Hi, we need our own lunar rover for the simulant hall: a wheeled ground-test prototype that students can drive, swap instruments on and repair. We'd build three a year. It runs in fine abrasive dust, often in the dark, and is driven by camera. It should do 0.1 m/s, climb a 20° simulant slope at full Earth weight and run 5 hours on a charge. The belly has to clear 100 mm stones, and all the wheels must stay on the ground when one stands 100 mm higher than the rest. Sooner or later somebody will set it down on one wheel with its whole weight, and that mustn't break anything.

It has to fit what we have. With lifting gear and markers off it rides on a 600 mm square trolley under a 500 mm shelf. All up it stays below 25 kg, since two people carry it. The gravity rig takes five sixths of the weight on two 1.2 mm steel wires, one in front and one behind, about 750 mm apart. Each attachment must take a 295 N proof pull. The rig's tether ends in an M24 12-pin plug with 28 V, 3 A at most, and two stop-button contacts. Motion capture needs our 14 mm balls on the body and on whatever carries the wheels. Payloads weigh 1 kg and sit on four M3 screws at 60 x 30 mm. They get changed between runs, so please don't make us take the body apart for that, or for the battery.

A local prototype machine shop will make it. Their mills are all three-axis, and there's no money for moulds or press tools. I'd like parts and bought-in work under €30,000 a rover, so keep the space-grade catalogue shut.

## Design

I start with the weight. I budget 20 kg for the rover with its payload and 1.4 kg for lifting gear and markers, so 21.4 kg or 210 N, about 52 N a wheel if there are four. The rig takes 175 N of that, but the slope and the bad set-down both come at full weight, so those size the drives and the suspension.

**Four wheels that stay in the sand**

A rigid chassis lifts a wheel as soon as one stands 100 mm high. Six wheels on rocker-bogies would follow the ground, but three 162 mm wheels in line leave only 57 mm between them within 600 mm, and they cost two more drives. I choose four wheels on two rockers, one each side, tied by a differential so that the body keeps their mean angle. With a 342 mm wheelbase, a wheel raised by 100 mm tips its rocker asin(100/342) = 17°. The body takes half, so each rocker turns 8.5° against it. I set the stops at ±12°.

Steered wheels would need four more actuators. For skid steering on the spot, the side force at 0.7 friction asks 0.7 x 52 x 171/229 = 27 N of drive at each wheel. Sand drag at a quarter of the weight adds 13 N. On the 81 mm radius that is 3.3 N m. The slope asks 72 N plus 52 N of drag, and if the rear pair does two thirds of the work, each rear wheel needs 41 N, or 3.3 N m. One catalogue gearmotor covers both: 26 mm, 24 V, 12 W, 300:1, 4 N m rated and 8 N m peak. Its 13 rpm gives 0.11 m/s. So the rover skids to steer, and has no steering joints to keep clean.

The whole weight on one wheel puts 210 x 0.171 = 36 N m on a rocker, and I size for 40. The legs are 7075 tubes of 17.9 mm with a 12 mm bore. Just below the flange they see 34 N m, or 76 MPa. The flange is busier: its lower two M3 screws take roughly 1 kN each, against about 2.2 kN at yield for class 70.

Each rocker turns on a hollow 20 mm stainless shaft in two bearings 50 mm apart. A keyed and clamped crank, 71 mm long, stands up from its inner end. From there 40 N m becomes 563 N in a link with M5 rod ends rated at 5.3 kN, running back to a bar that pivots on a post. Bevel gears would do the same job, but they need gear cutting and a shimmed housing. The keyseat leaves only 1.5 mm of metal over the shaft's 10 mm cable bore. The clamp shares the torque, but whether key and wall hold at 40 N m must be worked out before the shaft is made.

**A drive inside a 60 mm wheel**

The gearhead shaft shouldn't carry the rover. Bearings ahead of the gearhead would take at least 28 mm more length. It can't go inboard, because at full swing the drive cover rises beside the side panel with about 2 mm to spare. Outboard it makes the rover 574 mm wide and loads the pivot bearings harder. So two thin 30 x 42 x 7 bearings sit round the gearhead, on a turned 7075 housing, and the wheel's middle plane falls between them. The shaft has two flats in a loose slot in the hub cap, which pass torque and no side load.

The wheel is 162 mm over 24 grousers, each 7 mm high, and 60 mm wide, turned and milled from 6061 billet. A rolled and welded rim would use less metal but needs a fixture to run true, which twelve wheels a year won't repay. The rim is 2 mm thick, and its windows are cut one row at a time on an indexer. Each hub has a spring-loaded PTFE lip seal, and so does each pivot.

**A body for three-axis mills**

Milling the body as one tub would start from about 100 kg of aluminium (439 x 328 x 263 mm). A folded sheet box is cheap, but the pivot bearings would still need machined blocks and true faces to bolt to. I split it into a milled floor, two 12 mm side frames, two end shells and a deck, all 6061, located by dowels or registers and held by screws. Every leaning facet can be cut with the piece on an angle plate. The pivot blocks are 7075, dowelled to floor and frame. Panels, hatches, tray and corner covers are laser-cut sheet, bent where needed. Foam gaskets, filter fleece and polyimide tape close what the metal doesn't.

The belly is 114 mm up. The 252 Wh battery drops out through it, and a steel keeper holds the pack while the hatch is off. A second opening, 126 x 106 mm, reaches the payload screws. Average draw is 29 W for electronics and 16 W for rolling; 0.9 x 252 / 45 gives 5 hours.

For driving in the dark, a stereo camera looks out through a window in the brow, a lamp and a line laser sit in two bays that look 24° down, and there are single cameras in front and behind.

Each 4 mm motor cable runs up its leg, through the rocker hub and hollow shaft, and up to a drive board on the tray. It only has to twist with the rocker, 12° each way. The tether feeds the battery charger and nothing else. Its two stop contacts hold a relay and a transistor in the motor supply, and either one cuts the motors.

**Hanging it at lunar weight**

Bought 20 mm slotted profile makes the lifting frame: a spine over the deck and a sloping bar at each end. A welded frame would be stiffer, but profile costs little and lets the wire blocks slide for balance. The wires pass through printed PA12 blocks to bought grips, about 751 mm apart. At 295 N the spine sees 295 x 0.21 = 62 N m at the first screws of its cross plate. On a section modulus of about 0.73 cm³ that is 85 MPa, roughly half the yield strength of 6063-T6. The slot's lips, which the nuts pull on, may give sooner. Printed PA12 stalks carry the marker balls on the body corners and the rocker pivots.

**Putting it together**

Pivot blocks and side frames go on the floor first, then shafts, cranks, corner covers and the differential. The rockers go on while the body is open, so that the motor leads, plugs and all, can be threaded through the shafts. The tray slides in on four pins and is plugged in from above. Shells, handles, deck, side panels and wheels follow, then the lifting frame, the battery from below, and last the hatches and plugs. The inner handle screws lie under the grips and need a short key.

**Against the brief**

- Trolley and shelf: met; 513 mm long over the handles, 518 mm wide over the wheels, 433 mm high over the antennas.
- Mass: met on the 21.4 kg budget, to be weighed.
- Speed: to be tested in simulant. The wheels give 0.11 m/s without slip, and 9% of slip brings that down to 0.1; beyond that the gearmotors need a lower ratio.
- 20° slope: met for torque, 3.3 against 4 N m. Grip in simulant is to be tested. A safe stop on the slope is missed: there is no brake, and whether the gearheads hold the rover unpowered is to be tested. The slope pulls 72 - 52 = 20 N harder than the sand drags, so pressing the stop button could send the rover down at whoever stands below. Before release, each drive board must be made to short its motor's windings when the motor supply drops, even with the pack flat, so that the rover can only creep; any current this draws while driving comes out of the 1% to spare on run time. Still to be worked out are a switch that closes without power, how it waits until the motor's bridge is off, and how to keep the current from a rolling wheel's motor from holding it open.
- 5 hours: to be tested. The power budget on level sand has about 1% to spare, which the shorting circuits on the four drive boards could use up; slopes or an ageing pack will cut into it.
- Belly clearance: met on firm ground, 114 mm against 100. In simulant it's open: wheels that sink more than 14 mm miss it, so sinkage has to be measured, and the legs made steeper if it's too deep.
- One wheel 100 mm up: met, 8.5° of 12°.
- Whole weight on one wheel: to be tested. The leg, its screws and the link hold by calculation; the rest of the load path, from wheel and bearings to shaft, key and stop pins, still has to be worked out before anyone tries it.
- 295 N proof pull: to be tested. The spine holds in bending, but its slot lips aren't worked out and the gusset joints could slip a little, so the first frame gets pulled. The wire blocks have button-head screws: a cap head on the upper one would reach about 0.6 mm into a wire that hangs plumb, while a button head clears it by almost 2 mm.
- Rig wires, tether plug, markers: met. The stop loops run through the tether, so the motors need it, or a plug that closes the loops. Such a plug takes the rig's stop button away, so the one that comes with each rover has its own: a boxed button on a 5 m lead, with two normally closed contacts, one in each loop. Whoever watches over the rover carries it.
- Payload: met, 1 kg on four M3 at 60 x 30 mm. It and the battery change through belly hatches.
- Repair by students: not shown. Four screws free a wheel drive, but its lead runs through leg and shaft to the tray, and how to thread a new one with only the deck off is still to be worked out.
- Dust, camera view in the dark, and heat in a closed body without a fan: to be tested.
- €30,000: not costed; prices have to be asked of the shop and the suppliers. Catalogue gearmotors, plain aluminium plate, slotted profile and the absence of tooling serve it.

The model still lacks the shorting circuits on the drive boards, and the loose plug with its stop button and lead.

design.py (build123d, millimetres) builds the pieces and their assembly, and ends with product, the parts list, where each made piece names the folder of its shop programs. Its other words: bodies: what moves as one, the first standing still; joins: how the copies of a body hold; joints: a tree, each at 0 in the pose drawn; holds_by: the pair that keeps a setting, or hand, or load; stops: copies that meet at the end of a range; loops: pins that close a linkage; rolls: how it runs on the floor; cables: drawn only; order: each copy with the way it comes from, and how far; show: about six seconds of the product at work; along: threaded on before the wire is fixed; yearly: how many are made in a year; spec: the ratings, loads, sizes and flows of such a product; drives: what moves each axis; tools: tool points with their payload. Part 1 of 3:

FILE: design.py
"""Lunar rover ground-test prototype: four driven wheels on two rockers, an inner differential, and its offload frame."""
from functools import cache
from math import asin, atan2, cos, degrees, radians, sin, tan

from build123d import *


def sind(angle):
    return sin(radians(angle))


def cosd(angle):
    return cos(radians(angle))


def tand(angle):
    return tan(radians(angle))


def facing(y, z, lean):
    """A plane through (0, y, z) that looks forward, and upward by lean."""
    return Plane((0, y, z), x_dir=(1, 0, 0), z_dir=(0, -cosd(lean), sind(lean)))


def both(points):
    """The points and their twins across x = 0."""
    return [q for x, y in points for q in ([(x, y), (-x, y)] if x else [(x, y)])]


def closed(half):
    """A symmetric outline from its right half."""
    return [*half, *[(-x, y) for x, y in reversed(half) if x]]


def polar(radius, angles):
    return [(radius * cosd(a), radius * sind(a)) for a in angles]


def spots(frame, points, z=0):
    """Places on a plane or location, their z looking out of it."""
    frame = frame.location if isinstance(frame, Plane) else frame
    return [frame * Pos(x, y, z) for x, y in points]


def each(frames, places):
    return [frame * place for frame in frames for place in places]


def lifted(places, z):
    return [place * Pos(0, 0, z) for place in places]


def within(frame, places):
    """The places in the coordinates of a piece that stands at frame."""
    return [frame.inverse() * place for place in places]


HERE, FLIP = Location(), Rot(180, 0, 0)
TURNS = [HERE, Rot(0, 0, 180)]  # left and right, or front and rear
UP, DOWN = (Align.CENTER, Align.CENTER, Align.MIN), (Align.CENTER, Align.CENTER, Align.MAX)

# Threads and screw heads
PITCH = {2: 0.4, 2.5: 0.45, 3: 0.5, 4: 0.7, 5: 0.8}
CLEAR = {2: 2.4, 2.5: 2.9, 3: 3.4, 4: 4.5, 5: 5.5}
CAP_HEAD = {2.5: 4.5, 3: 5.5, 4: 7, 5: 8.5}  # ISO 4762
ROUND_HEAD = {2: (4, 1.6), 2.5: (4.7, 1.4), 3: (5.7, 1.65), 4: (7.6, 2.2), 5: (9.5, 2.75)}  # ISO 7045 at M2, else ISO 7380
SUNK_HEAD = {3: 6.72}  # ISO 10642
PRESS = 0.02  # seats that grip a bearing's outer ring (N7) or a dowel are this much under size
BOND = 0.04  # a seat that holds a ring by retaining compound is this much over size
DOWEL, DOWEL_DEPTH, DOWEL_SLOT = (3, 10), 6, (4.5, 3.04)  # ISO 2338; of two dowels, the second stands in a slot
DOWEL_TIGHT, DOWEL_FREE = DOWEL[0] - 0.01, DOWEL[0] + 0.02  # reamed P7 and E7

# Running gear
WHEEL_R, RIM_R, RIM_T, WHEEL_W = 81, 74, 2, 60
GROUSERS, GROUSER_T, SPOKES, SPOKE_T = 24, 1.6, 12, 2
LEG_LENGTH, LEG_ANGLE, LEG_X, LEG_D, LEG_BORE = 182, 20, 184, 18, 12
PIVOT_Z = WHEEL_R + LEG_LENGTH * sind(LEG_ANGLE)
ROCKER_SWING = 12

# Wheel drive; z runs outward along the axle from the joint between cover and housing
DRIVE_X, COVER_R, COVER_DEPTH, LUG_T, SOCKET_FLOOR, SOCKET_END = 196, 16, 30, 6, 19, 37
LEG_Z = LEG_X - DRIVE_X
DRIVE_BOLTS, DRIVE_PILOT = polar(23, (72, 144, 216, 288)), 30
LEG_LOCKS = [Pos(29, 0, LEG_Z) * Rot(a, 0, 0) * Pos(0, 0, COVER_R) for a in (90, -90)]
MOTOR_D, MOTOR_REAR, MOTOR_FACE, MOTOR_PILOT, MOTOR_SHAFT, MOTOR_FLATS = 26, -26, 42, 12, 8, 6
MOTOR_BOLTS = polar(10, (45, 135, 225, 315))
LEAD_WAY = (17.2, 6, 9)  # the motor's lead slides in along this channel
WHEEL_BEARING, WHEEL_SEATS, WHEEL_SEAL = (30, 42, 7), (14, 35), (35, 42, 4)
WHEEL_JOURNAL = WHEEL_BEARING[0] - 0.01  # the inner rings stand still, and slide on (g6)
HOUSING_END, HUB_START, HUB_FACE, HUB_D, HUB_FLANGE_D = 46, 7, 47, 46, 64
CAP_T, CAP_TOP, WEB_TOP, RIM_START = 3, 57, 57, 3
CAP_SLOT = (MOTOR_SHAFT + 0.3, MOTOR_FLATS + 0.1, 0.5)  # the shaft's two flats drive it by a couple, and put no side load on the gearhead
CAP_BORE, MOTOR_END, FELT = MOTOR_FLATS, CAP_TOP + 1, (MOTOR_SHAFT, 15, 1.5)
WHEEL_BOLTS = polar(28, (0, 90, 180, 270))
WINDOW_OVAL, WINDOW_WEDGE, WINDOW_SLIT = (23, 8, 13), (32, 43, 14, 9), (55, 3.2, 8)

# Rocker pivot; z runs outward from the inner face of the rocker hub
ROCKER_X, ROCKER_W, ROCKER_R, LEG_SEAT, LEG_FLANGE, LEG_PILOT = 168, 32, 19, 21, (32, 22, 5), 16
ROCKER_BOLTS, ROCKER_DOWEL, ROCKER_BORE = polar(13.5, (50, 130, 270)), (0, 13.5), 16
FITTING_T, FITTING_LUGS = 6.5, polar(25, (90, 210, 330))
LEG_BOLTS = both([(12, 7), (12, -7)])
LEG_RECESS = 4.5  # for the leg's pilot and the flange of the cable bush
LEG_END = LEG_LENGTH - LEG_SEAT - SOCKET_FLOOR
PIVOT_BEARING, PIVOT_SEATS, PIVOT_SEAL = (20, 32, 7), (-84, -34), (24, 32, 4)
SHAFT_END, SHAFT_BORE, SHAFT_FLANGE, KEY_W, KEY_L = -113, 10, (36, 6), 6, 14
NECK_D, NECK_START = 22, -11  # tap and reamer run out into this neck behind the flange
BLOCK_W, BLOCK_TOP, BLOCK_START = 50, 34, PIVOT_SEATS[0]
RETAINER_BOLTS, RETAINER_T = polar(20.5, (0, 90, 180)), 2
CRANK_LENGTH, CRANK_START, CRANK_T, CRANK_ARM, CRANK_R, BOSS_H = 71, -103, 14, 14, 16, 2
STOP_D, STOP_R = 6, 27
STOP_PINS = polar(STOP_R, [90 + s * (ROCKER_SWING + degrees(asin((CRANK_ARM + STOP_D) / 2 / STOP_R))) for s in (1, -1)])
CLAMP_X, CLAMP_H, CLAMP_SLIT, CRANK_KEYWAY = -22, 8, 3.2, PIVOT_BEARING[0] / 2 + 2.8
CLAMP = Pos(CLAMP_X, CLAMP_H, CRANK_T / 2) * Rot(-90, 0, 0)

# Differential
BALL_W, BALL_D, ROD_END_H, ROD_END_THREAD, LINK_ROD = 8, 11.11, 27, 11, 90
LINK_X, LINK_Z, BAR_Y = ROCKER_X + CRANK_START + CRANK_T + BOSS_H + BALL_W / 2, PIVOT_Z + CRANK_LENGTH, 125
BAR_T, BAR_BEARING, POST_BOLTS = 14, (10, 22, 6), polar(22, (45, 135, 225, 315))
BAR_Z, BAR_SEAT, BAR_HUB_D = LINK_Z - BALL_W / 2 - BOSS_H - BAR_T, BAR_BEARING[1] - PRESS, 31
BAR_SEAT_Z = LINK_Z - BAR_Z - BAR_BEARING[2]  # the links pull in the plane between the two bearings
BAR_SHOULDER = BAR_SEAT_Z + 2 * BAR_BEARING[2]

# Body
BELLY_Z, FLOOR_Z, FLOOR_SKIN, FLOOR_HALF, SILL_Z, DECK_Z, DECK_T = 114, 122, 3, 101, 132, 374, 3
KNEE_Y, KNEE_Z, FACE_LEAN, CHIN_LEAN, SHELL_T = -219.5, 173, 3, -23, 5
FACE, CHIN = facing(KNEE_Y, KNEE_Z, FACE_LEAN), facing(KNEE_Y, KNEE_Z, CHIN_LEAN)
EAVE_Z, EAVE_LEAN = 358, 34
RAIL_HALF, RAIL_START, RAIL_DEPTH, WELL_HALF, WELL_BACK, WELL_DEPTH = 128.5, 178, 25, 62, -169, 45
EAVE = facing(KNEE_Y + (EAVE_Z - KNEE_Z) * tand(FACE_LEAN), EAVE_Z, EAVE_LEAN)
SIDE_X, SIDE_LEAN, FRAME_T, PANEL_T = 160, 4.7, 12, 3
SIDE = Plane((SIDE_X, 0, PIVOT_Z), x_dir=(0, 1, 0), z_dir=(cosd(SIDE_LEAN), 0, sind(SIDE_LEAN)))
SHELL_FRONT, SHELL_BACK, SKIN_Z = -230, -163, BELLY_Z + FLOOR_SKIN


def side_x(z, depth=0):
    """Half the body's width at height z, at a depth under the side frame's outer face."""
    return SIDE_X - (z - PIVOT_Z) * tand(SIDE_LEAN) - depth / cosd(SIDE_LEAN)


def edge_spot(up, side=1):
    """A place on the end face, over the side frame's edge."""
    return FACE.location * Pos(side * side_x(KNEE_Z + up * cosd(FACE_LEAN), 4.1), up)


# The lower corners: shells, floor and corner covers lie flush in one slope
BILGE_TOP = (side_x(KNEE_Z + 0.5, FRAME_T + 0.5), KNEE_Z + 0.5)
BILGE_SLOPE = degrees(atan2(BILGE_TOP[1] - BELLY_Z, BILGE_TOP[0] - FLOOR_HALF))
BILGES = [Plane((s * FLOOR_HALF, 0, BELLY_Z), x_dir=(0, 1, 0), z_dir=(s * sind(BILGE_SLOPE), 0, -cosd(BILGE_SLOPE))) for s in (1, -1)]


def bilge_x(z, depth=0):
    return FLOOR_HALF + (z - BELLY_Z) / tand(BILGE_SLOPE) - depth / sind(BILGE_SLOPE)


# Front: sizes on FACE run across and up from the knee
NOSE_H, NOSE_HALF, NOSE_DRAFT, NOSE_WALL, BROW_START, BROW_LEAN, JAW_LEAN = 6, 62.5, 30, 3, 141, -13, -27
BROW = facing(*tuple(FACE.from_local_coords((0, BROW_START, NOSE_H)))[1:], BROW_LEAN)
JAW = facing(*tuple(FACE.from_local_coords((0, -1, NOSE_H)))[1:], JAW_LEAN)
BAY_X, BAY_W, BAY_H, BAY_WALL, BAY_DEPTH, BAY_LEAN, BAY_LIP = 96.5, 53, 74, 3, 40, -24, 2
BAY = facing(-208.8, 338.5, BAY_LEAN)
LAMP_AT, LAMP_D, LAMP_BOLTS, BAY_CAMERA_AT, LASER_AT = (-BAY_X, -24), 36, both([(18.5, 18.5), (18.5, -18.5)]), (-101, -59), (BAY_X, -6)
CAMERA_AT, CAMERA_BOLTS, LENS_D, STEREO_AT, STEREO_BOLTS = (0, 123), [(7.5, 4), (-7.5, -4)], 10, (0, 158), both([(50.5, 0)])
WINDOW_AT, WINDOW_SIZE = (0, 19.5), (106, 31, 1.5)
COVER_BOLTS = both([(0, 12), (36.5, 12), (36.5, 30), (36.5, 44), (36.5, 63), (48.5, 84), (50, 108), (50, 132), (17.5, 132)])
COVER_SPARES = both([(0, 30), (18, 30)])
GROOVE_IN, GROOVE_OUT, GROOVE_DEPTH = 45.5, 56.5, 2
GROOVE_BOLTS = spots(FACE, both([(51, 51), (51, 11)]), -GROOVE_DEPTH) + spots(CHIN, both([(51, -7), (51, -37)]), -GROOVE_DEPTH)
GROOVE_HOLES = spots(FACE, both([(51, 60)]), -GROOVE_DEPTH)
SILL_TOP, SILL_LINE, SILL_RECESS = -40, -54, (14, 8, 1)
SILL_BOLTS = spots(CHIN, both([(16.5, SILL_LINE), (48.5, SILL_LINE)]))
EDGE_BOLTS = [edge_spot(up, side) for side in (1, -1) for up in (72, 104)]
SHELL_DOWELS = [edge_spot(30, side) for side in (1, -1)]  # under the handles' feet
HANDLES = [edge_spot(88, side) * Rot(0, 0, side * SIDE_LEAN) for side in (1, -1)]
HANDLE_W, HANDLE_OUT, HANDLE_FOOT, HANDLE_BOLTS = 8, 39, 6, [(0, y) for y in (-72.5, -44, 44, 72.5)]
SHELF_Z, PLATE_T, SOCKET_AT, SOCKET_BOLTS = 352, 3, both([(29, -200)]), both([(11.5, 11.5), (11.5, -11.5)])
PLATE_BOLTS = both([(17, -221), (52, -221), (52, -178)]) + [(0, -178)]
SUN, SUN_SIZE, SUN_BOLTS = EAVE.location * Pos(100, 8), (32, 10, 3), both([(12, 0)])
VENT_AT = (-121, 65)
VENTS = [(VENT_AT[0] + x + u, VENT_AT[1] + v) for x in (-5, 5) for u, v in [(0, 0), *polar(3.2, range(30, 360, 60))]]
SPARE_HOLES, SPARE_BOLTS, EDGE_NOTCH = both([(83, 175), (112, 175)]), both([(135, 30)]), (4.5, 15)
TAPE_T, HOLE_TAPE, COVER_TAPE, SEAM_TAPE = 0.1, (44, 12), (86, 12), (5, 14, 72)  # polyimide tape keeps the dust out of spare holes and seams
REAR_CAMERA_AT, ARMING_AT = (0, 140), (0, 40)
TETHER_THREAD, DATA_THREAD, ARMING_THREAD = 24, 22, 20  # three shell sizes, so that no plug fits another's socket
PAYLOAD_BOLTS = both([(30, 20), (30, 50)])

# Side: sizes on SIDE run fore and aft, and up from the pivot
FRAME_CORNER = [(208, 219), (197, 233)]
FRAME_FOOT, FRAME_KNEE, FRAME_SHOULDER, NOTCH_HALF, NOTCH_FLOOR, NOTCH_DEPTH = -12, 27, 219, 37, 215, 8
PANEL_BOLTS = both([(187, -4), (35, 2), (203, 121), (0, 121), (47, 225)])
MARKER_BOLTS = both([(198, 209)])
BLOCK_BOLTS, FRAME_DOWELS = both([(19.5, -5), (12, 26)]), both([(20, 12)])
TRAY_BOLTS, SKIRT_BOLTS = both([(45, 96), (125, 96)]), both([(45, 43), (115, 43), (185, 43)])
SKIRT_T, SKIRT_FOOT, GASKET_T, GASKET_SET = 1, 87, 2, 1.3
SKIRT_FLOOR_BOLTS = [(94, y) for y in (-40, -110, -175)]
BLOCK_FEET, BLOCK_DOWELS = [(95, 19.5), (95, -19.5)], [(89, 12.5), (89, -12.5)]
FOOT_SINK = 2.6

# Deck
DECK_END, RIB_Z, RIB_HALF = 197, 368, (128.8, 181.7)  # the rib is a register between the frames and the shells' rails
DECK_BOLTS = both([(135, s * y) for y in (55, 110, 150, 188) for s in (1, -1)] + [(x, s * 191) for x in (80, 114) for s in (1, -1)] + [(30, 191)])
RADIATOR_Z, RADIATOR_T, RADIATOR_BOLTS = 381, 4, both([(110, -118), (110, -24), (110, 72)])
ANTENNAS, LIFT_POINTS = [(97, -140), (-97, 140)], both([(97, -175)])

# Inside
BATTERY, BATTERY_Y, STRAP_T, STRAP_W, PAD_T = (140, 60, 70), 62, 1.5, 40, 4
BATTERY_Z, STRAP_BOLTS = SKIN_Z + 4, both([(80.5, BATTERY_Y - 12), (80.5, BATTERY_Y + 12)])
BATTERY_PLAY, PAD_FREE, HATCH, HATCH_BOLTS = 1, 6, (150, 84), both([(63, 37), (63, -37)])  # the pack comes out through the belly
BATTERY_WAY, BATTERY_LEAD_IN = (BATTERY[0] + 2 * BATTERY_PLAY, BATTERY[1] + 2 * BATTERY_PLAY, 8), 1.5
KEEPER_T, KEEPER_TAB, KEEPER_BOLTS, KEEPER_SLIDE, KEEPER_BOSS_Z = 2, (16, 10), [(36, 36), (-36, -36)], 12, 128
PAYLOAD_Y, PAYLOAD_WAY, PAYLOAD_HATCH, PAYLOAD_HATCH_BOLTS = -115, (126, 106, 8), (148, 122), both([(68.5, y) for y in (-50, 0, 50)])  # passes a 100 mm cube
TRAY_Z, TRAY_T, TRAY_HALF, TRAY_FLANGE, STANDOFF_H, BOARD_T = 254, 3, 150, 22, 7, 1.6
BOARD_Z = TRAY_Z + STANDOFF_H
DRIVE_BOARD, POWER_BOARD, BOARD_MARGIN = (70, 56), (120, 84), 4
DRIVE_BOARD_AT, POWER_BOARD_AT = [(x, y) for x in (92, -92) for y in (-48, 28)], (0, 100)
COMPUTER_AT, RADIO_AT, IMU_AT, CHARGER_AT = (0, -95), (-97, 108), (97, 108), (93, -112)
COMPUTER_CASE, RADIO_CASE, CHARGER_CASE, CHARGER_BOLTS = (84, 62, 30), (40, 50, 14), (58, 44, 18), both([(33, 0)])
COMPUTER_BOLTS, RADIO_BOLTS, IMU_BOLTS = both([(46, 28), (46, -28)]), [(0, 29), (0, -29)], [(0, 16), (0, -16)]
GROMMETS, GROMMET_D = both([(34, 0), (0, 35)]), 20
DRIVE_SOCKETS, SOCKET_H = {"bus": (-28, 0), "motor": (27, 0)}, 10
POWER_SOCKETS = {"battery": (0, -32), "drive 1": (27, -34), "drive 2": (43, -34), "drive 3": (-27, -34), "drive 4": (-43, -34), "left encoder": (53, -16),
                 "right encoder": (-53, -16), "computer": (53, 8), "radio": (-53, 4), "lamp": (-53, 20), "tether": (-20, 33), "arming": (0, -3.5), "charger": (-17, -5)}
READER_Z, READER_BOLTS, ENCODER_RING = -109, [(0, 13), (0, -13)], (PIVOT_BEARING[0] + 0.02, 30, 6)
RING_SCREW = Pos(0, ENCODER_RING[1] / 2, ENCODER_RING[2] / 2) * Rot(-90, 0, 0)

# Offload frame
PROFILE, PROFILE_BORE, SLOT_LIP, CROSS_Z, CROSS_T, GUSSET_T = 20, 4.2, 1.8, 385, 12, 3
SPINE_Z, SPINE_ENDS, BAR_LEAN, BAR_LENGTH, BAR_OVER = CROSS_Z + CROSS_T + PROFILE / 2, (256, 243), 29, 258, 49
SPINE_BOLTS, BLOCK_BOLT_PITCH, CORD_BLOCK = [(0, -146), (0, -170)], 28, (20, 46, 19)
CORD_D, CORD_IN, CORD_OUT, CORD_GRIP = 1.2, (-3, 8, 23), (-7, -CORD_BLOCK[1] / 2, 5), (14, 8, 5)  # the wire runs straight through the block to a grip under it
SLEEVE_D = 8  # the block's screws clamp on steel sleeves, not on the nylon
BRACKET, BRACKET_T, BRACKET_Y, BRACKET_BOLT = (20, 17), 3, -172, 14
SPINE_SINK = 1.3  # lets the screws fill their slot nuts
BRACKET_FOOT, BRACKET_BACK, GRIP_WIRE = Pos(BRACKET_BOLT, 0, BRACKET_T), Plane((0, 0, PROFILE / 2), x_dir=(0, 1, 0), z_dir=(1, 0, 0)).location, -4.5
KNUCKLES = [turn * Pos(0, -end, SPINE_Z) for turn, end in zip(TURNS, SPINE_ENDS)]
SLOPE = Pos(0, -PROFILE / 2 / cosd(BAR_LEAN)) * Rot(-BAR_LEAN, 0, 0)
GUSSET_BOLTS = [(13, 0), (33, 0), *[((SLOPE * Pos(0, 0, z)).position.Y, z * cosd(BAR_LEAN)) for z in (0, -28)]]
STALK_D, MARKER_D, MARKER_BASE_T = 6, 14, 3
CORNER_BALLS = [(-34, 40, 1), (-21, 2, 39), (0, 26, 39)]
PIVOT_BALLS = [(15, 24, 49), (-40, 21, 39), (-12, 2, 67), (-20, -39, 49)]


# Features
def bore(places, d, depth, above=0):
    with Locations(*lifted(places, above)):
        Cylinder(d / 2, depth + above, align=DOWN, mode=Mode.SUBTRACT)


def tap(places, d, depth):
    """A blind thread, drilled three pitches deeper."""
    bore(places, d, depth, 0.1)
    bore(places, d - PITCH[d], depth + 3 * PITCH[d])


def countersink(places, d, depth):
    bore(places, CLEAR[d], depth)
    with Locations(*places):
        Cone(CLEAR[d] / 2, SUNK_HEAD[d] / 2, (SUNK_HEAD[d] - CLEAR[d]) / 2, align=DOWN, mode=Mode.SUBTRACT)


def outline(points, radius=0):
    with BuildSketch(mode=Mode.PRIVATE) as sketch:
        area = sum(a[0] * b[1] - a[1] * b[0] for a, b in zip(points, points[1:] + points[:1]))
        Polygon(*(points if area > 0 else points[::-1]), align=None)
        if radius:
            fillet(sketch.vertices(), radius)
    return sketch.sketch


def near(builder, points):
    """The corners of a sketch that lie at these points."""
    return [v for v in builder.vertices() if any(abs(v.X - x) + abs(v.Y - y) < 0.001 for x, y in points)]


def oblong(x0, y0, x1, y1, radius=0):
    return outline([(x0, y0), (x1, y0), (x1, y1), (x0, y1)], radius)


def centred(at, width, height, radius=0):
    return oblong(at[0] - width / 2, at[1] - height / 2, at[0] + width / 2, at[1] + height / 2, radius)


def prism(sketch, start, end, plane=Plane.XY, mode=Mode.ADD):
    """The sketch, laid on the plane, from one height over it to another."""
    extrude(plane.offset(start) * sketch, end - start, dir=plane.z_dir, mode=mode)


def pocket(sketch, start, end, plane=Plane.XY):
    prism(sketch, start, end, plane, Mode.SUBTRACT)


def turned(*profile):
    """A turned shape from the (diameter, z) corners of its section."""
    revolve(Plane.XZ * outline([(d / 2, z) for d, z in profile]), Axis.Z)


def sleeve(inner, outer, length, edge=0.3):
    with BuildPart(mode=Mode.PRIVATE) as piece:
        turned((inner + 2 * edge, 0), (outer - 2 * edge, 0), (outer, edge), (outer, length - edge), (outer - 2 * edge, length),
               (inner + 2 * edge, length), (inner, length - edge), (inner, edge))
    return piece.part


def folded(path, thickness, radius):
    """The section of a bent sheet from the corners of its middle line."""
    with BuildSketch(mode=Mode.PRIVATE) as section:
        with BuildLine():
            FilletPolyline(*path, radius=radius + thickness / 2)
            offset(amount=thickness / 2, side=Side.BOTH)
        make_face()
        for end, before in ((path[0], path[1]), (path[-1], path[-2])):
            with Locations(Location(end, (Vector(end) - Vector(before)).get_signed_angle(Vector(1, 0)))):
                Rectangle(thickness, 1.01 * thickness, align=(Align.MIN, Align.CENTER), mode=Mode.SUBTRACT)
    return section.sketch


def inside_corners(builder):
    """The corners of a sketch that a cutter leaves round."""
    face, found = builder.face(), []
    for corner in face.vertices():
        beside = [edge.position_at(t) for edge in face.edges() for t, end in ((0.2 / edge.length, 0), (1 - 0.2 / edge.length, 1)) if (edge @ end - Vector(corner)).length < 0.001]
        middle = (beside[0] + beside[1]) / 2
        if (middle - Vector(corner)).length > 0.02 and not face.is_inside(middle):
            found.append(corner)
    return found


def lugged(radius, lugs, lug_r, blend, *bodies):
    """A disc with a round-ended lug at each bolt."""
    with BuildSketch(mode=Mode.PRIVATE) as sketch:
        Circle(radius)
        for x, y in lugs:
            with Locations(Location((x / 2, y / 2), Vector(x, y).get_signed_angle(Vector(1, 0)))):
                SlotCenterToCenter(Vector(x, y).length, 2 * lug_r)
        for body in bodies:
            add(body)
        fillet(inside_corners(sketch), blend)
    return sketch.sketch


def hexagon(flats):
    return outline(polar(flats / 2 / cosd(30), range(0, 360, 60)))


def disc(d):
    with BuildSketch(mode=Mode.PRIVATE) as sketch:
        Circle(d / 2)
    return sketch.sketch


def slot(length, width):
    with BuildSketch(mode=Mode.PRIVATE) as sketch:
        SlotOverall(length, width)
    return sketch.sketch


# Shells
def shell_blank():
    """The outline and the three outer facets of either end."""
    flange_top, knee = EAVE_Z - 1, BILGE_TOP[1]
    corners = [BILGE_TOP, (RAIL_HALF, flange_top)]
    with BuildSketch(mode=Mode.PRIVATE) as shape:
        Polygon(*closed([(FLOOR_HALF, BELLY_Z), corners[0], (side_x(knee, 0.2), knee), (side_x(flange_top, 0.2), flange_top), corners[1], (RAIL_HALF, DECK_Z)]), align=None)
        fillet(near(shape, both(corners)), 3.2)
    prism(shape.sketch, -SHELL_BACK, -SHELL_FRONT, Plane.XZ)
    for plane in (FACE, CHIN, EAVE):
        split(bisect_by=plane, keep=Keep.BOTTOM)


def shell_room():
    """The room behind a shell's wall"""
    prism(oblong(-200, -80, 200, 230), -90, -SHELL_T, FACE)
    split(bisect_by=CHIN.offset(-SHELL_T), keep=Keep.BOTTOM)


def shell_holes(deck_bolts):
    bore(EDGE_BOLTS + each(HANDLES, spots(HERE, HANDLE_BOLTS)), CLEAR[3], SHELL_T + 0.1)
    bore(SILL_BOLTS, CLEAR[3], SHELL_T + 0.1)
    bore(SHELL_DOWELS[:1], DOWEL_FREE, SHELL_T + 0.1)
    pocket(slot(*DOWEL_SLOT), -SHELL_T - 0.1, 0, Plane(SHELL_DOWELS[1]))
    for side, handle in zip((1, -1), HANDLES):
        pocket(oblong(-side * EDGE_NOTCH[0], -EDGE_NOTCH[1] / 2, side * 10, EDGE_NOTCH[1] / 2, 2.2), -2, 1, Plane(handle))
    tap(spots(Pos(0, 0, DECK_Z), deck_bolts), 3, 6.5)


def camera_holes(place, wall):
    bore([place], LENS_D, wall + 0.1)
    bore(spots(place, CAMERA_BOLTS), CLEAR[2], wall + 0.1)


def cover_outline():
    """The scalloped opening in the nose."""
    with BuildSketch(mode=Mode.PRIVATE) as shape:
        Polygon(*closed([(31.5, 12), (31.5, 47), (39, 54.5), (39, 65), (51.5, 80), (51.5, 133), (17, 133), (17, 109.5)]), align=None)
        with Locations(*[p for p in COVER_BOLTS if p[1] > 60 or p[0] == 0]):
            Circle(5.5, mode=Mode.SUBTRACT)
        fillet(shape.vertices(), 1.8)
    return shape.sketch


def nose_room(inset=0):
    half = [(42.5 - inset, 5 + inset), (42.5 - inset, 59.5 + inset), (55.5 - inset, 78.5 + inset), (55.5 - inset, 139 - inset)]
    return closed(half) if not inset else closed([*half, (12.5, 139 - inset), (12.5, 110.5)])


def nose_foot():
    """Where the right flank of the nose meets the face."""
    return [(NOSE_HALF, 0), (NOSE_HALF, BROW_START), (NOSE_HALF + 6.5, BROW_START + 43)]


def bay_lip(side, out=0):
    """The foot of the chamfer round a bay's mouth, on FACE."""
    top = FACE.to_local_coords(BAY.origin).Y - 0.4
    foot = top + 0.6 - BAY_H / cosd(FACE_LEAN - BAY_LEAN)
    return oblong(side * BAY_X - BAY_W / 2 + 0.1 - out, foot - out, side * BAY_X + BAY_W / 2 - 0.1 + out, top + out, 7.2 + out)


@cache
def make_front_shell():
    with BuildPart() as nose:
        prism(oblong(-70, BELLY_Z, 70, SHELF_Z), 185, -SHELL_FRONT, Plane.XZ)
        for plane in (FACE.offset(NOSE_H), JAW):
            split(bisect_by=plane, keep=Keep.BOTTOM)
        for plane in (FACE, CHIN):
            for side in (1, -1):
                lean = Vector(side * cosd(NOSE_DRAFT), 0, 0) + plane.z_dir * sind(NOSE_DRAFT)
                split(bisect_by=Plane(plane.from_local_coords((side * NOSE_HALF, 0)), z_dir=lean), keep=Keep.BOTTOM)
    with BuildPart() as brow:
        _, start, end = nose_foot()
        extrude(FACE * outline(closed([(2 * a[0] - b[0], 2 * a[1] - b[1]) for a, b in ((start, end), (end, start))])), 22, taper=NOSE_DRAFT)
        split(bisect_by=BROW, keep=Keep.BOTTOM)
        split(bisect_by=Plane.XY.offset(SHELF_Z), keep=Keep.BOTTOM)
    with BuildPart() as bay_bosses:
        inner, outer = BAY_X - BAY_W / 2 - BAY_WALL, BAY_X + BAY_W / 2 + BAY_WALL
        for side in (1, -1):
            prism(outline([(side * x, y) for x, y in [(inner, 80), (outer, 80), (outer, 172), (inner + 9, 172), (inner, 163)]]), -BAY_DEPTH, 0, FACE)
        split(bisect_by=BAY.offset(-BAY_WALL), keep=Keep.TOP)
    with BuildSketch() as rail:
        dip = [(WELL_HALF - 6, RAIL_START - 6), (WELL_HALF + 6, RAIL_START)]
        Polygon(*closed([*dip, (RAIL_HALF, RAIL_START), (RAIL_HALF, 220)]), align=None)
        fillet(near(rail, both(dip)), 8.5)
    with BuildPart() as room:
        shell_room()
        add(bay_bosses.part, mode=Mode.SUBTRACT)
        pocket(rail.sketch, -RAIL_DEPTH, 0, FACE)
        pocket(rail.sketch & oblong(-WELL_HALF - 4, 150, WELL_HALF + 4, 230), -WELL_DEPTH, 0, FACE)
    with BuildPart() as shell:
        shell_blank()
        add([nose.part, brow.part])
        add(room.part, mode=Mode.SUBTRACT)
        # the well for the connectors
        pocket(outline(closed([(WELL_HALF, WELL_BACK), (WELL_HALF, -188), (WELL_HALF + 25, -238)]), 6.5), SHELF_Z, DECK_Z + 1)
        pocket(centred((0, SOCKET_AT[0][1]), 90, 30, 6.5), SHELF_Z - 9, SHELF_Z)
        tap(spots(Pos(0, 0, SHELF_Z), PLATE_BOLTS), 3, 5.5)
        # the bays
        for side in (1, -1):
            pocket(centred((side * BAY_X, -BAY_H / 2), BAY_W, BAY_H, 6.3), 0, 60, BAY)
            loft([FACE.offset(out - BAY_LIP) * bay_lip(side, out) for out in (0, BAY_LIP + 0.5)], ruled=True, mode=Mode.SUBTRACT)
        bore(spots(BAY, [LAMP_AT]), LAMP_D, BAY_WALL + 0.1)
        bore(spots(BAY.location * Pos(LAMP_AT), LAMP_BOLTS), CLEAR[2.5], BAY_WALL + 0.1)
        camera_holes(BAY.location * Pos(BAY_CAMERA_AT), BAY_WALL)
        pocket(centred(LASER_AT, 30, 2.4, 1.1), -BAY_WALL - 0.1, 0, BAY)
        # the window, the cover's opening and the screw groove
        pocket(centred(WINDOW_AT, WINDOW_SIZE[0] + 0.6, WINDOW_SIZE[1] + 0.6, 3.3), -WINDOW_SIZE[2], 1, BROW)
        pocket(centred(STEREO_AT, 90, 20, 4.5), -SHELL_T - 1, 22, FACE)
        pocket(outline(nose_room(), 4.5), -SHELL_T - 1, NOSE_H - NOSE_WALL, FACE)
        pocket(cover_outline(), 0, NOSE_H + 1, FACE)
        for side in (1, -1):
            pocket(outline([(side * x, y) for x, y in [(GROOVE_IN, -20), (GROOVE_OUT, -20), (GROOVE_OUT, 76), (GROOVE_IN, 58)]], 2.2), -GROOVE_DEPTH, NOSE_H + 1, FACE)
        pocket(outline(closed([(GROOVE_OUT, -80), (GROOVE_OUT, 20), (GROOVE_IN, 20), (GROOVE_IN, SILL_TOP)]), 4), -GROOVE_DEPTH, NOSE_H + 2, CHIN)
        pocket(centred((0, SILL_LINE), *SILL_RECESS[:2], 2.2), -GROOVE_DEPTH - SILL_RECESS[2], 0, CHIN)
        pocket(centred((0, 0), SUN_SIZE[0] + 0.6, SUN_SIZE[1] + 0.6, 2.3), -SUN_SIZE[2], 1, Plane(SUN))
        shell_holes([p for p in DECK_BOLTS if p[1] < 0 and abs(p[0]) < RAIL_HALF])
        bore(GROOVE_BOLTS, CLEAR[3], SHELL_T - GROOVE_DEPTH + 0.1)
        bore(GROOVE_HOLES, 3.2, 1.5)
        countersink(spots(FACE, COVER_BOLTS, NOSE_H), 3, NOSE_WALL + 0.1)
        camera_holes(FACE.location * Pos(*CAMERA_AT, NOSE_H), NOSE_WALL)
        tap(each(spots(FACE, [STEREO_AT], -SHELL_T), each([FLIP], spots(HERE, STEREO_BOLTS))), 2.5, 5)
        tap(spots(SUN, SUN_BOLTS, -SUN_SIZE[2]), 2, 4)
        bore([SUN], CLEAR[3], 30)
        bore(spots(FACE, VENTS), 1.5, SHELL_T + 0.1)
        bore(spots(FACE, SPARE_HOLES + SPARE_BOLTS), 3, SHELL_T + 0.1)
    return shell.part


@cache
def make_rear_shell():
    with BuildPart() as room:
        shell_room()
        pocket(oblong(-RAIL_HALF, RAIL_START + 8, RAIL_HALF, 220), -RAIL_DEPTH, 0, FACE)
    with BuildPart() as shell:
        shell_blank()
        add(room.part, mode=Mode.SUBTRACT)
        for at, width, height in [((0, REAR_CAMERA_AT[1] - 12), 76, 96), *[(p, 78, 76) for p in both([(85, 138), (85, 54)])]]:
            pocket(centred(at, width, height, 8.5), -SHELL_T - 1, -NOSE_WALL, FACE)
        shell_holes([(-x, -y) for x, y in DECK_BOLTS if y > 0 and abs(x) < RAIL_HALF])
        camera_holes(FACE.location * Pos(REAR_CAMERA_AT), NOSE_WALL)
        bore(spots(FACE, [ARMING_AT]), 19, SHELL_T + 0.1)
        bore(spots(FACE.location * Pos(ARMING_AT), SOCKET_BOLTS), 3, SHELL_T + 0.1)
    return shell.part


@cache
def make_front_cover():
    """A flange behind the nose wall, and a boss that fills the opening flush."""
    with BuildPart() as cover:
        prism(outline(nose_room(0.5), 4), -3, 0)
        prism(offset(cover_outline(), -0.3, mode=Mode.PRIVATE), 0, NOSE_WALL)
        bore(spots(HERE, COVER_BOLTS), 3, 3)
        bore(spots(HERE, COVER_SPARES, NOSE_WALL), 3, 3 + NOSE_WALL)
    return cover.part


@cache
def make_window():
    with BuildPart() as window:
        prism(centred((0, 0), *WINDOW_SIZE[:2], 3), 0, WINDOW_SIZE[2])
    return window.part


PAYLOAD_T, PAYLOAD_HALF, PAYLOAD_LEGS = 3, 57, (57, 43)


def payload_path():
    """In the coordinates of FACE: the plate follows the inside of the knee."""
    depth, bend = SHELL_T + PAYLOAD_T / 2, FACE_LEAN - CHIN_LEAN
    knee = (depth * tand(bend / 2), -depth)
    return [(PAYLOAD_LEGS[0], -depth), knee, (knee[0] - PAYLOAD_LEGS[1] * cosd(bend), -depth - PAYLOAD_LEGS[1] * sind(bend))]


@cache
def make_payload_plate():
    with BuildPart() as plate:
        prism(folded(payload_path(), PAYLOAD_T, 4), -PAYLOAD_HALF, PAYLOAD_HALF, Plane.YZ)
        bore(within(FACE.location, GROOVE_BOLTS), 3, 8)
        bore(spots(HERE, PAYLOAD_BOLTS), 3, 10)
    return plate.part


@cache
def make_connector_plate():
    with BuildPart() as plate:
        prism(outline(closed([(WELL_HALF - 3, -226), (WELL_HALF - 1, -210), (WELL_HALF - 1, WELL_BACK - 1)]), 6), 0, PLATE_T)
        bore(spots(HERE, PLATE_BOLTS, PLATE_T), CLEAR[3], PLATE_T)
        bore(spots(HERE, SOCKET_AT, PLATE_T), 19, PLATE_T)
        bore(each(spots(HERE, SOCKET_AT, PLATE_T), spots(HERE, SOCKET_BOLTS)), 3, PLATE_T)
    return plate.part


@cache
def make_handle():
    """It stands on z = 0 and runs along y."""
    half = [(38, 0), (79, 0), (79, HANDLE_FOOT), (63, HANDLE_FOOT), (63, HANDLE_OUT)]
    inner = [(53, HANDLE_OUT - 9), (53, HANDLE_FOOT), (38, HANDLE_FOOT)]
    with BuildSketch() as shape:
        Polygon(*half, *[(-x, y) for x, y in reversed(half)], *[(-x, y) for x, y in reversed(inner)], *inner, align=None)
        fillet(near(shape, both(half[-1:])), 15)
        fillet(near(shape, both(inner[:1])), 6)
        fillet(near(shape, both([half[3], inner[1]])), 3.2)
    with BuildPart() as handle:
        prism(shape.sketch, -HANDLE_W / 2, HANDLE_W / 2, Plane.YZ)
        bore(spots(HERE, HANDLE_BOLTS, HANDLE_FOOT), CLEAR[3], HANDLE_FOOT)
    return handle.part


# Sides, floor and deck
def frame_edge(up):
    """How far from the middle the side frame's edge carries a shell."""
    z = PIVOT_Z + up * cosd(SIDE_LEAN) - FRAME_T / 2 * sind(SIDE_LEAN)
    return -KNEE_Y - SHELL_T / cosd(FACE_LEAN) - (z - KNEE_Z) * tand(FACE_LEAN)


END_BOLTS = EDGE_BOLTS + each(HANDLES, spots(HERE, HANDLE_BOLTS))
CORNER_PLUGS = [Plane((s * (FRAME_CORNER[0][0] + FRAME_CORNER[1][0]) / 2, (FRAME_CORNER[0][1] + FRAME_CORNER[1][1]) / 2, -FRAME_T / 2),
                      z_dir=(s * (FRAME_CORNER[1][1] - FRAME_CORNER[0][1]), FRAME_CORNER[0][0] - FRAME_CORNER[1][0], 0)).location for s in (1, -1)]
FRAME_WINDOWS = [(52, -2, 110, 32), (118, -2, 177, 32), (9, 52, 96, 88), (104, 52, 196, 88), (6, 104, 96, 207), (104, 104, 191, 207)]
FRAME_TOE, FRAME_HEEL = Vector(195, FRAME_FOOT), Vector(-KNEE_Y - 1, FRAME_KNEE)
TOE_HOLES = [Plane((s * at.X, at.Y, -FRAME_T / 2), z_dir=(s * run.Y, -run.X, 0)).location for run in [FRAME_HEEL - FRAME_TOE] for at in [FRAME_TOE + run * 0.4] for s in (1, -1)]


def frame_height(z, depth):
    return SIDE.to_local_coords(Vector(side_x(z, depth), 0, z)).Y


def inner_spots(points):
    """Places on the side frame's inner face, their z looking into the body."""
    return each(spots(HERE, points, -FRAME_T), [FLIP])


DRIVER_HOLE = Pos(0, frame_height(LINK_Z, FRAME_T / 2))  # a driver reaches the crank's ball screw through it
TRAY_RESTS = both([(100, frame_height(TRAY_Z - TRAY_FLANGE, FRAME_T + TRAY_T / 2) - DOWEL[0] / 2)])  # the tray slides in on these pins
END_DOWELS = within(SIDE.location, [p for p in lifted(each(TURNS, SHELL_DOWELS), -SHELL_T) if p.position.X > 0])


@cache
def make_side_frame():
    """In the coordinates of SIDE."""
    seat = [(frame_edge(v), v) for v in (FRAME_KNEE, FRAME_SHOULDER)]
    with BuildSketch() as shape:
        Polygon(*closed([(FRAME_TOE.X, FRAME_TOE.Y), (FRAME_HEEL.X, FRAME_HEEL.Y), *seat, *FRAME_CORNER]), align=None)
        fillet(near(shape, both(seat)), 2.7)
        with Locations((0, -10)):
            SlotCenterToCenter(20, PIVOT_SEAL[0] + 3, rotation=90, mode=Mode.SUBTRACT)
    with BuildPart() as frame:
        prism(shape.sketch, -FRAME_T, 0)
        split(bisect_by=Plane(SIDE.location.inverse() * Pos(0, 0, DECK_Z)), keep=Keep.BOTTOM)
        for side in (1, -1):
            for x0, y0, x1, y1 in FRAME_WINDOWS:
                pocket(oblong(side * x0, y0, side * x1, y1, 8), -FRAME_T, 0)
            pocket(oblong(side * 3, NOTCH_FLOOR, side * NOTCH_HALF, 250, 3), -NOTCH_DEPTH, 0)
        tap(spots(HERE, PANEL_BOLTS + MARKER_BOLTS), 3, 7)
        tap(inner_spots(SKIRT_BOLTS), 3, 7)
        bore(inner_spots(TRAY_RESTS) + END_DOWELS, DOWEL_TIGHT, DOWEL_DEPTH, 0.1)
        bore(inner_spots(FRAME_DOWELS[:1]), DOWEL_FREE, DOWEL_DEPTH)
        pocket(slot(*DOWEL_SLOT), -DOWEL_DEPTH, 0, Plane(inner_spots(FRAME_DOWELS)[1]))
        bore([DRIVER_HOLE], 10, FRAME_T)
        for bolts, d in ((BLOCK_BOLTS, 4), (TRAY_BOLTS, 3)):
            bore(spots(HERE, bolts), CLEAR[d], FRAME_T)
            bore(spots(HERE, bolts), 2 * d, d + 0.5)
        tap(within(SIDE.location, [p for p in lifted(each(TURNS, END_BOLTS), -SHELL_T) if p.position.X > 0]), 3, 6.5)
        tap(within(SIDE.location, spots(Pos(0, 0, DECK_Z), [p for p in DECK_BOLTS if p[0] > RAIL_HALF])), 3, 6.5)
        tap(CORNER_PLUGS + TOE_HOLES, 3, 6)
    return frame.part


@cache
def make_side_panel():
    top = 234.5
    with BuildPart() as panel:
        arch = [(17, 49), (27, 37), (27, FRAME_FOOT - 1)]
        prism(outline(closed([*arch, (197, FRAME_FOOT - 1), (222, 32), (216, 217), (200, top), (NOTCH_HALF, top), (NOTCH_HALF, NOTCH_FLOOR)]), 2), 0, PANEL_T)
        bore(spots(HERE, PANEL_BOLTS + MARKER_BOLTS, PANEL_T), CLEAR[3], PANEL_T)
    return panel.part


FLOOR_POCKETS = [(4, -48, 75, -22), (32, 112, 75, 172)]
READERS = each(TURNS, [Pos(ROCKER_X + READER_Z, 0, FLOOR_Z)])
POST = Pos(0, BAR_Y, FLOOR_Z)
HATCH_AT, FEET = Pos(0, BATTERY_Y, BELLY_Z), each(TURNS, each(spots(Pos(0, 0, BELLY_Z), BLOCK_FEET), [FLIP]))
PAYLOAD_HATCH_AT = Pos(0, PAYLOAD_Y, BELLY_Z)
KEEPER_POCKETS = [((x + KEEPER_SLIDE / 2 - 1, BATTERY_Y + y * 34 / 36), KEEPER_TAB[0] + KEEPER_SLIDE + 3, KEEPER_TAB[1] + 5) for x, y in KEEPER_BOLTS]
DOWEL_HOLES, DOWEL_SLOTS = [each(TURNS, [Pos(*at, FLOOR_Z)]) for at in BLOCK_DOWELS]
SKIRT_FEET = spots(Pos(0, 0, FLOOR_Z), both([(x, s * y) for x, y in SKIRT_FLOOR_BOLTS for s in (1, -1)]))


@cache
def make_floor():
    thick, back = FLOOR_Z - BELLY_Z, CHIN.offset(-SHELL_T)
    with BuildPart() as floor:
        prism(centred((0, 0), 2 * bilge_x(FLOOR_Z - 0.5), 400), BELLY_Z, FLOOR_Z)
        for plane in BILGES:
            split(bisect_by=plane, keep=Keep.BOTTOM)
        for at, width, length in KEEPER_POCKETS:
            prism(centred(at, width + 4, length + 5, 3), FLOOR_Z, KEEPER_BOSS_Z)
        for side in (1, -1):
            prism(oblong(-58, side * 180, 58, side * 200), FLOOR_Z, SILL_Z)
        for turn in TURNS:
            split(bisect_by=Plane(turn * back.location), keep=Keep.BOTTOM)
        for side in (1, -1):
            for x0, y0, x1, y1 in FLOOR_POCKETS:
                pocket(oblong(side * x0, y0, side * x1, y1, 8), SKIN_Z, FLOOR_Z)
        # the openings for battery and payload, with the rebates of their hatches
        for y, opening, hatch, bolts in ((BATTERY_Y, BATTERY_WAY, HATCH, HATCH_BOLTS), (PAYLOAD_Y, PAYLOAD_WAY, PAYLOAD_HATCH, PAYLOAD_HATCH_BOLTS)):
            pocket(centred((0, y), *opening), BELLY_Z, KEEPER_BOSS_Z)
            pocket(centred((0, y), hatch[0] + 0.6, hatch[1] + 0.6, 6.3), BELLY_Z, SKIN_Z)
            bore(spots(Pos(0, y, FLOOR_Z), bolts), 3, thick)
        mouth = centred((0, BATTERY_Y), BATTERY_WAY[0] + 2 * BATTERY_LEAD_IN, BATTERY_WAY[1] + 2 * BATTERY_LEAD_IN, BATTERY_WAY[2] + BATTERY_LEAD_IN)
        extrude(Plane.XY.offset(SKIN_Z) * mouth, BATTERY_LEAD_IN + 1, taper=45, mode=Mode.SUBTRACT)
        for at, width, length in KEEPER_POCKETS:
            pocket(centred(at, width, length, 3.2), SKIN_Z, BATTERY_Z)
        bore(spots(Pos(0, BATTERY_Y, KEEPER_BOSS_Z), KEEPER_BOLTS), 3, KEEPER_BOSS_Z - BATTERY_Z)
        tap(lifted(each(TURNS, SILL_BOLTS), -SHELL_T), 3, 6)
        bore(SKIRT_FEET + spots(Pos(0, 0, FLOOR_Z), STRAP_BOLTS), 3, thick)
        bore(each(READERS, spots(HERE, READER_BOLTS)), 2.5, thick)
        bore(spots(POST, POST_BOLTS), 4, thick)
        bore([POST], 16, 4)
        bore(DOWEL_HOLES, DOWEL[0], DOWEL_DEPTH)
        for place in DOWEL_SLOTS:
            pocket(slot(*DOWEL_SLOT), -DOWEL_DEPTH, 0, Plane(place * Rot(0, 0, 90)))
        bore(FEET, CLEAR[4], thick)
        bore(FEET, 8.5, FOOT_SINK)
    return floor.part


def belly_hatch(size, bolts):
    with BuildPart() as hatch:
        prism(centred((0, 0), *size, 6), 0, FLOOR_SKIN)
        countersink(each(spots(HERE, bolts), [FLIP]), 3, FLOOR_SKIN)
    return hatch.part


@cache
def make_battery_hatch():
    return belly_hatch(HATCH, HATCH_BOLTS)


@cache
def make_payload_hatch():
    return belly_hatch(PAYLOAD_HATCH, PAYLOAD_HATCH_BOLTS)


@cache
def make_battery_keeper():
    """It carries the pack when the hatch is off. With its screws slackened it slides out from under their heads."""
    (x, y), (width, length) = KEEPER_BOLTS[0], KEEPER_TAB
    end = [(x + width / 2, y - 2 * length), (x + width / 2, y + length / 2), (x - width / 2, y + length / 2), (x - width / 2, y - length)]
    with BuildPart() as keeper:
        prism(outline([*end, *[(-u, -v) for u, v in end]], 2.8), 0, KEEPER_T)
        for u, v in KEEPER_BOLTS:
            pocket(Pos(u - width / 2, v) * slot(width + CLEAR[3], CLEAR[3]), 0, KEEPER_T)
    return keeper.part


def skirt_path():
    """The middle line of a corner cover, across and up: foot, two bends, top."""
    low = FLOOR_Z + SKIRT_T / 2
    knee = bilge_x(low, SKIRT_T / 2)
    rise = (side_x(low, FRAME_T + SKIRT_T / 2) - knee) / (1 / tand(BILGE_SLOPE) + tand(SIDE_LEAN))
    return [(SKIRT_FOOT, low), (knee, low), *[(side_x(z, FRAME_T + SKIRT_T / 2), z) for z in (low + rise, low + rise + 17)]]


SKIRT_START, SKIRT_GAP = BLOCK_W / 2 + GASKET_SET, 0.7
SKIRT_TOPS = each(spots(SIDE, SKIRT_BOLTS, -FRAME_T), [FLIP])


@cache
def make_corner_cover():
    with BuildPart() as cover:
        prism(folded(skirt_path(), SKIRT_T, 1.5), SKIRT_START, -KNEE_Y, Plane.XZ)
        for plane in (FACE, CHIN):
            split(bisect_by=plane.offset(-SHELL_T - SKIRT_GAP), keep=Keep.BOTTOM)
        bore(lifted(SKIRT_FEET + SKIRT_TOPS, SKIRT_T), CLEAR[3], SKIRT_T + 0.1)
    return cover.part


@cache
def make_mirrored_corner_cover():
    with BuildPart() as cover:
        add(mirror(make_corner_cover(), Plane.XZ, mode=Mode.PRIVATE))
    return cover.part


@cache
def make_corner_gasket():
    """On the pivot block's flank, where a corner cover's end presses into it; x and y are the body's x and z."""
    top, foot = PIVOT_Z + BLOCK_TOP, FLOOR_Z + 0.1
    wall = [(side_x(z, FRAME_T + 0.1), z) for z in (BILGE_TOP[1] - 9, top)]
    with BuildPart() as gasket:
        prism(outline([(bilge_x(foot, 6), foot), (bilge_x(foot, -4), foot), *wall, (bilge_x(top, 6), top)], 0.6), 0, GASKET_T)
    return gasket.part


def seam_place(bilge):
    """The middle of a seam tape, on the shell's edge; y looks out of the chin, x runs across the chin away from the edge."""
    along = bilge.z_dir.cross(CHIN.z_dir).normalized()
    rise = along if along.Z > 0 else -along
    foot = Vector(bilge.origin.X, KNEE_Y + (BELLY_Z - KNEE_Z) * tand(CHIN_LEAN), BELLY_Z)
    return Plane(foot + rise * (SEAM_TAPE[2] / 2 + 0.5), x_dir=along.cross(CHIN.z_dir), z_dir=-along).location


@cache
def make_seam_tape():
    """Folded over a shell's lower edge, onto the corner cover."""
    front, side, length = SEAM_TAPE
    fold = CHIN.z_dir.get_angle(BILGES[0].z_dir)
    far, out = Vector(-cosd(fold), -sind(fold)) * side, Vector(-sind(fold), cosd(fold)) * TAPE_T
    section = [(front, 0), (front, TAPE_T), (-TAPE_T * tand(fold / 2), TAPE_T), (far.X + out.X, far.Y + out.Y), (far.X, far.Y), (0, 0)]
    with BuildPart() as tape:
        prism(outline(section), -length / 2, length / 2)
    return tape.part


DECK_POCKETS = [(3, -120, 104, -63), (3, -57, 104, -3), (3, 3, 104, 57), (3, 63, 104, 120), (3, -156, 82, -126), (3, 126, 82, 172)]

@cache
def make_deck():
    top, half, (rib_x, rib_y) = DECK_Z + DECK_T, side_x(DECK_Z + DECK_T, 0.3), RIB_HALF
    notch = [(half, -NOTCH_HALF), (half - NOTCH_DEPTH, -NOTCH_HALF + 4), (half - NOTCH_DEPTH, NOTCH_HALF - 4), (half, NOTCH_HALF)]
    with BuildSketch() as shape:
        Polygon(*closed([(WELL_HALF, WELL_BACK), (WELL_HALF, -188), (WELL_HALF + 4.5, -DECK_END), (half, -DECK_END), *notch, (half, DECK_END)]), align=None)
        fillet(near(shape, both([(WELL_HALF, WELL_BACK), *notch[1:3]])), 6.5)
    with BuildPart() as deck:
        prism(shape.sketch, DECK_Z, top)
        prism(outline(closed([(WELL_HALF + 7, -162), (WELL_HALF + 7, -rib_y - 2), (rib_x, -rib_y - 2), (rib_x, rib_y + 2)]), 6.5), RIB_Z, DECK_Z)
        for side in (1, -1):
            for x0, y0, x1, y1 in DECK_POCKETS:
                pocket(oblong(side * x0, y0, side * x1, y1, 8), RIB_Z, DECK_Z)
        face = Pos(0, 0, top)
        bore(spots(face, DECK_BOLTS), CLEAR[3], DECK_T)
        bore(spots(face, RADIATOR_BOLTS), 3, top - RIB_Z)
        bore(each(TURNS, spots(face, LIFT_POINTS)), 5, top - RIB_Z)
        bore(spots(face, ANTENNAS), 10.5, top - RIB_Z)
    return deck.part


@cache
def make_radiator():
    with BuildPart() as plate:
        prism(oblong(-118, -126, 118, 80, 4), 0, RADIATOR_T)
        for x0, y0, x1, y1 in [(68, -112, 102, -76), (62, -34, 102, 52), (16, -112, 52, -46), (16, -34, 52, 52)]:
            for side in (1, -1):
                pocket(oblong(side * x0, y0, side * x1, y1, 3), 0, RADIATOR_T)
        bore(spots(HERE, RADIATOR_BOLTS, RADIATOR_T), CLEAR[3], RADIATOR_T)
    return plate.part


@cache
def make_thermal_spacer():
    with BuildPart() as spacer:
        add(sleeve(CLEAR[3], 9, RADIATOR_Z - DECK_Z - DECK_T, 0.2))
    return spacer.part


# Inside the body
def board_holes(size):
    return both([(size[0] / 2 - BOARD_MARGIN, s * (size[1] / 2 - BOARD_MARGIN)) for s in (1, -1)])


def shifted(at, points):
    return [(at[0] + x, at[1] + y) for x, y in points]


STANDOFFS = [p for at in DRIVE_BOARD_AT for p in shifted(at, board_holes(DRIVE_BOARD))] + shifted(POWER_BOARD_AT, board_holes(POWER_BOARD))
UNIT_BOLTS = shifted(COMPUTER_AT, COMPUTER_BOLTS) + shifted(RADIO_AT, RADIO_BOLTS) + shifted(IMU_AT, IMU_BOLTS) + shifted(CHARGER_AT, CHARGER_BOLTS)


def tray_path():
    return closed([(side_x(z, FRAME_T + TRAY_T / 2), z) for z in (TRAY_Z - TRAY_T / 2, TRAY_Z - TRAY_FLANGE)][::-1])


@cache
def make_tray():
    with BuildPart() as tray:
        prism(folded(tray_path(), TRAY_T, TRAY_T), -TRAY_HALF, TRAY_HALF, Plane.XZ)
        top = Pos(0, 0, TRAY_Z)
        bore(spots(top, STANDOFFS), 4.2, TRAY_T)
        bore(spots(top, UNIT_BOLTS), 3, TRAY_T)
        bore(spots(top, GROMMETS), GROMMET_D, TRAY_T)
        bore(each(TURNS, spots(SIDE, TRAY_BOLTS, 1 - FRAME_T)), 3, TRAY_T + 2)
    return tray.part


def strap_path():
    wall, foot = BATTERY[0] / 2 + BATTERY_PLAY + STRAP_T / 2, FLOOR_Z + STRAP_T / 2
    return closed([(SKIRT_FOOT - 1, foot), (wall, foot), (wall, BATTERY_Z + BATTERY[2] + PAD_T + STRAP_T / 2)])


@cache
def make_battery_strap():
    with BuildPart() as strap:
        prism(folded(strap_path(), STRAP_T, 1.5), -BATTERY_Y - STRAP_W / 2, -BATTERY_Y + STRAP_W / 2, Plane.XZ)
        bore(spots(Pos(0, 0, FLOOR_Z + STRAP_T), STRAP_BOLTS), CLEAR[3], STRAP_T)
    return strap.part


@cache
def make_battery_pad():
    with BuildPart() as pad:
        prism(centred((0, 0), 120, STRAP_W, 4), 0, PAD_FREE)
    return pad.part


def bare_board(size):
    with BuildPart() as board:
        prism(centred((0, 0), *size, 3), 0, BOARD_T)
        bore(spots(HERE, board_holes(size), BOARD_T), 3.2, BOARD_T)
    return board.part


@cache
def make_drive_board():
    return bare_board(DRIVE_BOARD)


@cache
def make_power_board():
    return bare_board(POWER_BOARD)


# Rocker pivot
ROCKER = Plane((ROCKER_X, 0, PIVOT_Z), x_dir=(0, 1, 0), z_dir=(1, 0, 0)).location
LEG_WAYS = [Vector(s * cosd(LEG_ANGLE), -sind(LEG_ANGLE)) for s in (-1, 1)]
LEG_SEATS = [Plane(way * LEG_SEAT + Vector(0, 0, LEG_X - ROCKER_X), x_dir=(0, 0, 1), z_dir=way).location for way in LEG_WAYS]
AXLES = [way * LEG_LENGTH + Vector(0, 0, DRIVE_X - ROCKER_X) for way in LEG_WAYS]
BLOCK_FACE = ROCKER.inverse() * SIDE.offset(-FRAME_T).location
SEAT_END = PIVOT_SEATS[1] + PIVOT_BEARING[2]
SEAL_START = SEAT_END + 1.5


@cache
def make_pivot_block():
    half, foot = BLOCK_W / 2, FLOOR_Z - PIVOT_Z
    with BuildPart() as block:
        prism(oblong(-half, foot, half, BLOCK_TOP), BLOCK_START, -15)
        split(bisect_by=Plane(BLOCK_FACE), keep=Keep.BOTTOM)
        outer, lip = PIVOT_BEARING[1], PIVOT_BEARING[1] - 3
        with BuildPart(mode=Mode.SUBTRACT):
            turned((0, BLOCK_START), (outer + 1, BLOCK_START), (outer, BLOCK_START + 0.5), (outer, SEAT_END), (lip, SEAT_END), (lip, SEAL_START), (outer, SEAL_START), (outer, -10), (0, -10))
        tap(spots(BLOCK_FACE, BLOCK_BOLTS), 4, 10)
        bore(spots(BLOCK_FACE, FRAME_DOWELS), DOWEL_TIGHT, DOWEL_DEPTH)
        tap(each(spots(HERE, RETAINER_BOLTS, BLOCK_START), [FLIP]), 3, 5.5)
        bore(each(spots(HERE, STOP_PINS, BLOCK_START), [FLIP]), STOP_D - PRESS, 13)
        tap(within(ROCKER, each(spots(Pos(0, 0, FLOOR_Z), BLOCK_FEET), [FLIP])), 4, 9.5)
        bore(within(ROCKER, each(spots(Pos(0, 0, FLOOR_Z), BLOCK_DOWELS), [FLIP])), DOWEL[0], 6.5)
    return block.part


@cache
def make_bearing_retainer():
    half = BLOCK_W / 2
    with BuildPart() as retainer:
        prism(outline(closed([(12, -20), (half, -7), (half, 7), (7, 25)]), 3), 0, RETAINER_T)
        bore([Pos(0, 0, RETAINER_T)], PIVOT_BEARING[1] - 3, RETAINER_T)
        bore(spots(HERE, RETAINER_BOLTS, RETAINER_T), CLEAR[3], RETAINER_T)
    return retainer.part


@cache
def make_pivot_spacer():
    with BuildPart() as spacer:
        add(sleeve(PIVOT_BEARING[1] - 3.5, PIVOT_BEARING[1] - 0.1, PIVOT_SEATS[1] - PIVOT_SEATS[0] - PIVOT_BEARING[2]))
    return spacer.part


PIVOT_GROOVE, WHEEL_GROOVE = (19, 1.3), (28.6, 1.6)  # DIN 471 grooves for 20 and 30 mm shafts
KEY = Pos(0, PIVOT_BEARING[0] / 2 - 3.5, CRANK_START + CRANK_T / 2) * Rot(-90, 0, 0) * Rot(0, 0, 90)  # DIN 6885 keyseat, 3.5 deep


def shaft_section():
    d, (flange_d, flange_t), land, clip, pilot = PIVOT_BEARING[0], SHAFT_FLANGE, PIVOT_SEAL[0], PIVOT_SEATS[0], ROCKER_BORE - 0.02
    return [(SHAFT_BORE + 2, SHAFT_END), (d - 1, SHAFT_END), (d, SHAFT_END + 0.5), (d, clip - PIVOT_GROOVE[1]), (PIVOT_GROOVE[0], clip - PIVOT_GROOVE[1]),
            (PIVOT_GROOVE[0], clip), (d, clip), (d, SEAT_END), (d + 2.2, SEAT_END), (land, SEAL_START), (land, NECK_START), (NECK_D, NECK_START), (NECK_D, -flange_t),
            (flange_d - 0.6, -flange_t), (flange_d, 0.3 - flange_t), (flange_d, -0.3), (flange_d - 0.6, 0), (pilot, 0), (pilot, 2.5), (pilot - 1, 3),
            (SHAFT_BORE + 2, 3), (SHAFT_BORE, 2), (SHAFT_BORE, SHAFT_END + 1)]


@cache
def make_pivot_shaft():
    with BuildPart() as shaft:
        turned(*shaft_section())
        pocket(slot(KEY_L, KEY_W), 0, 5, Plane(KEY))
        bore(spots(HERE, ROCKER_BOLTS), 4, SHAFT_FLANGE[1])
        bore(spots(HERE, [ROCKER_DOWEL]), 4 - PRESS, SHAFT_FLANGE[1])
    return shaft.part
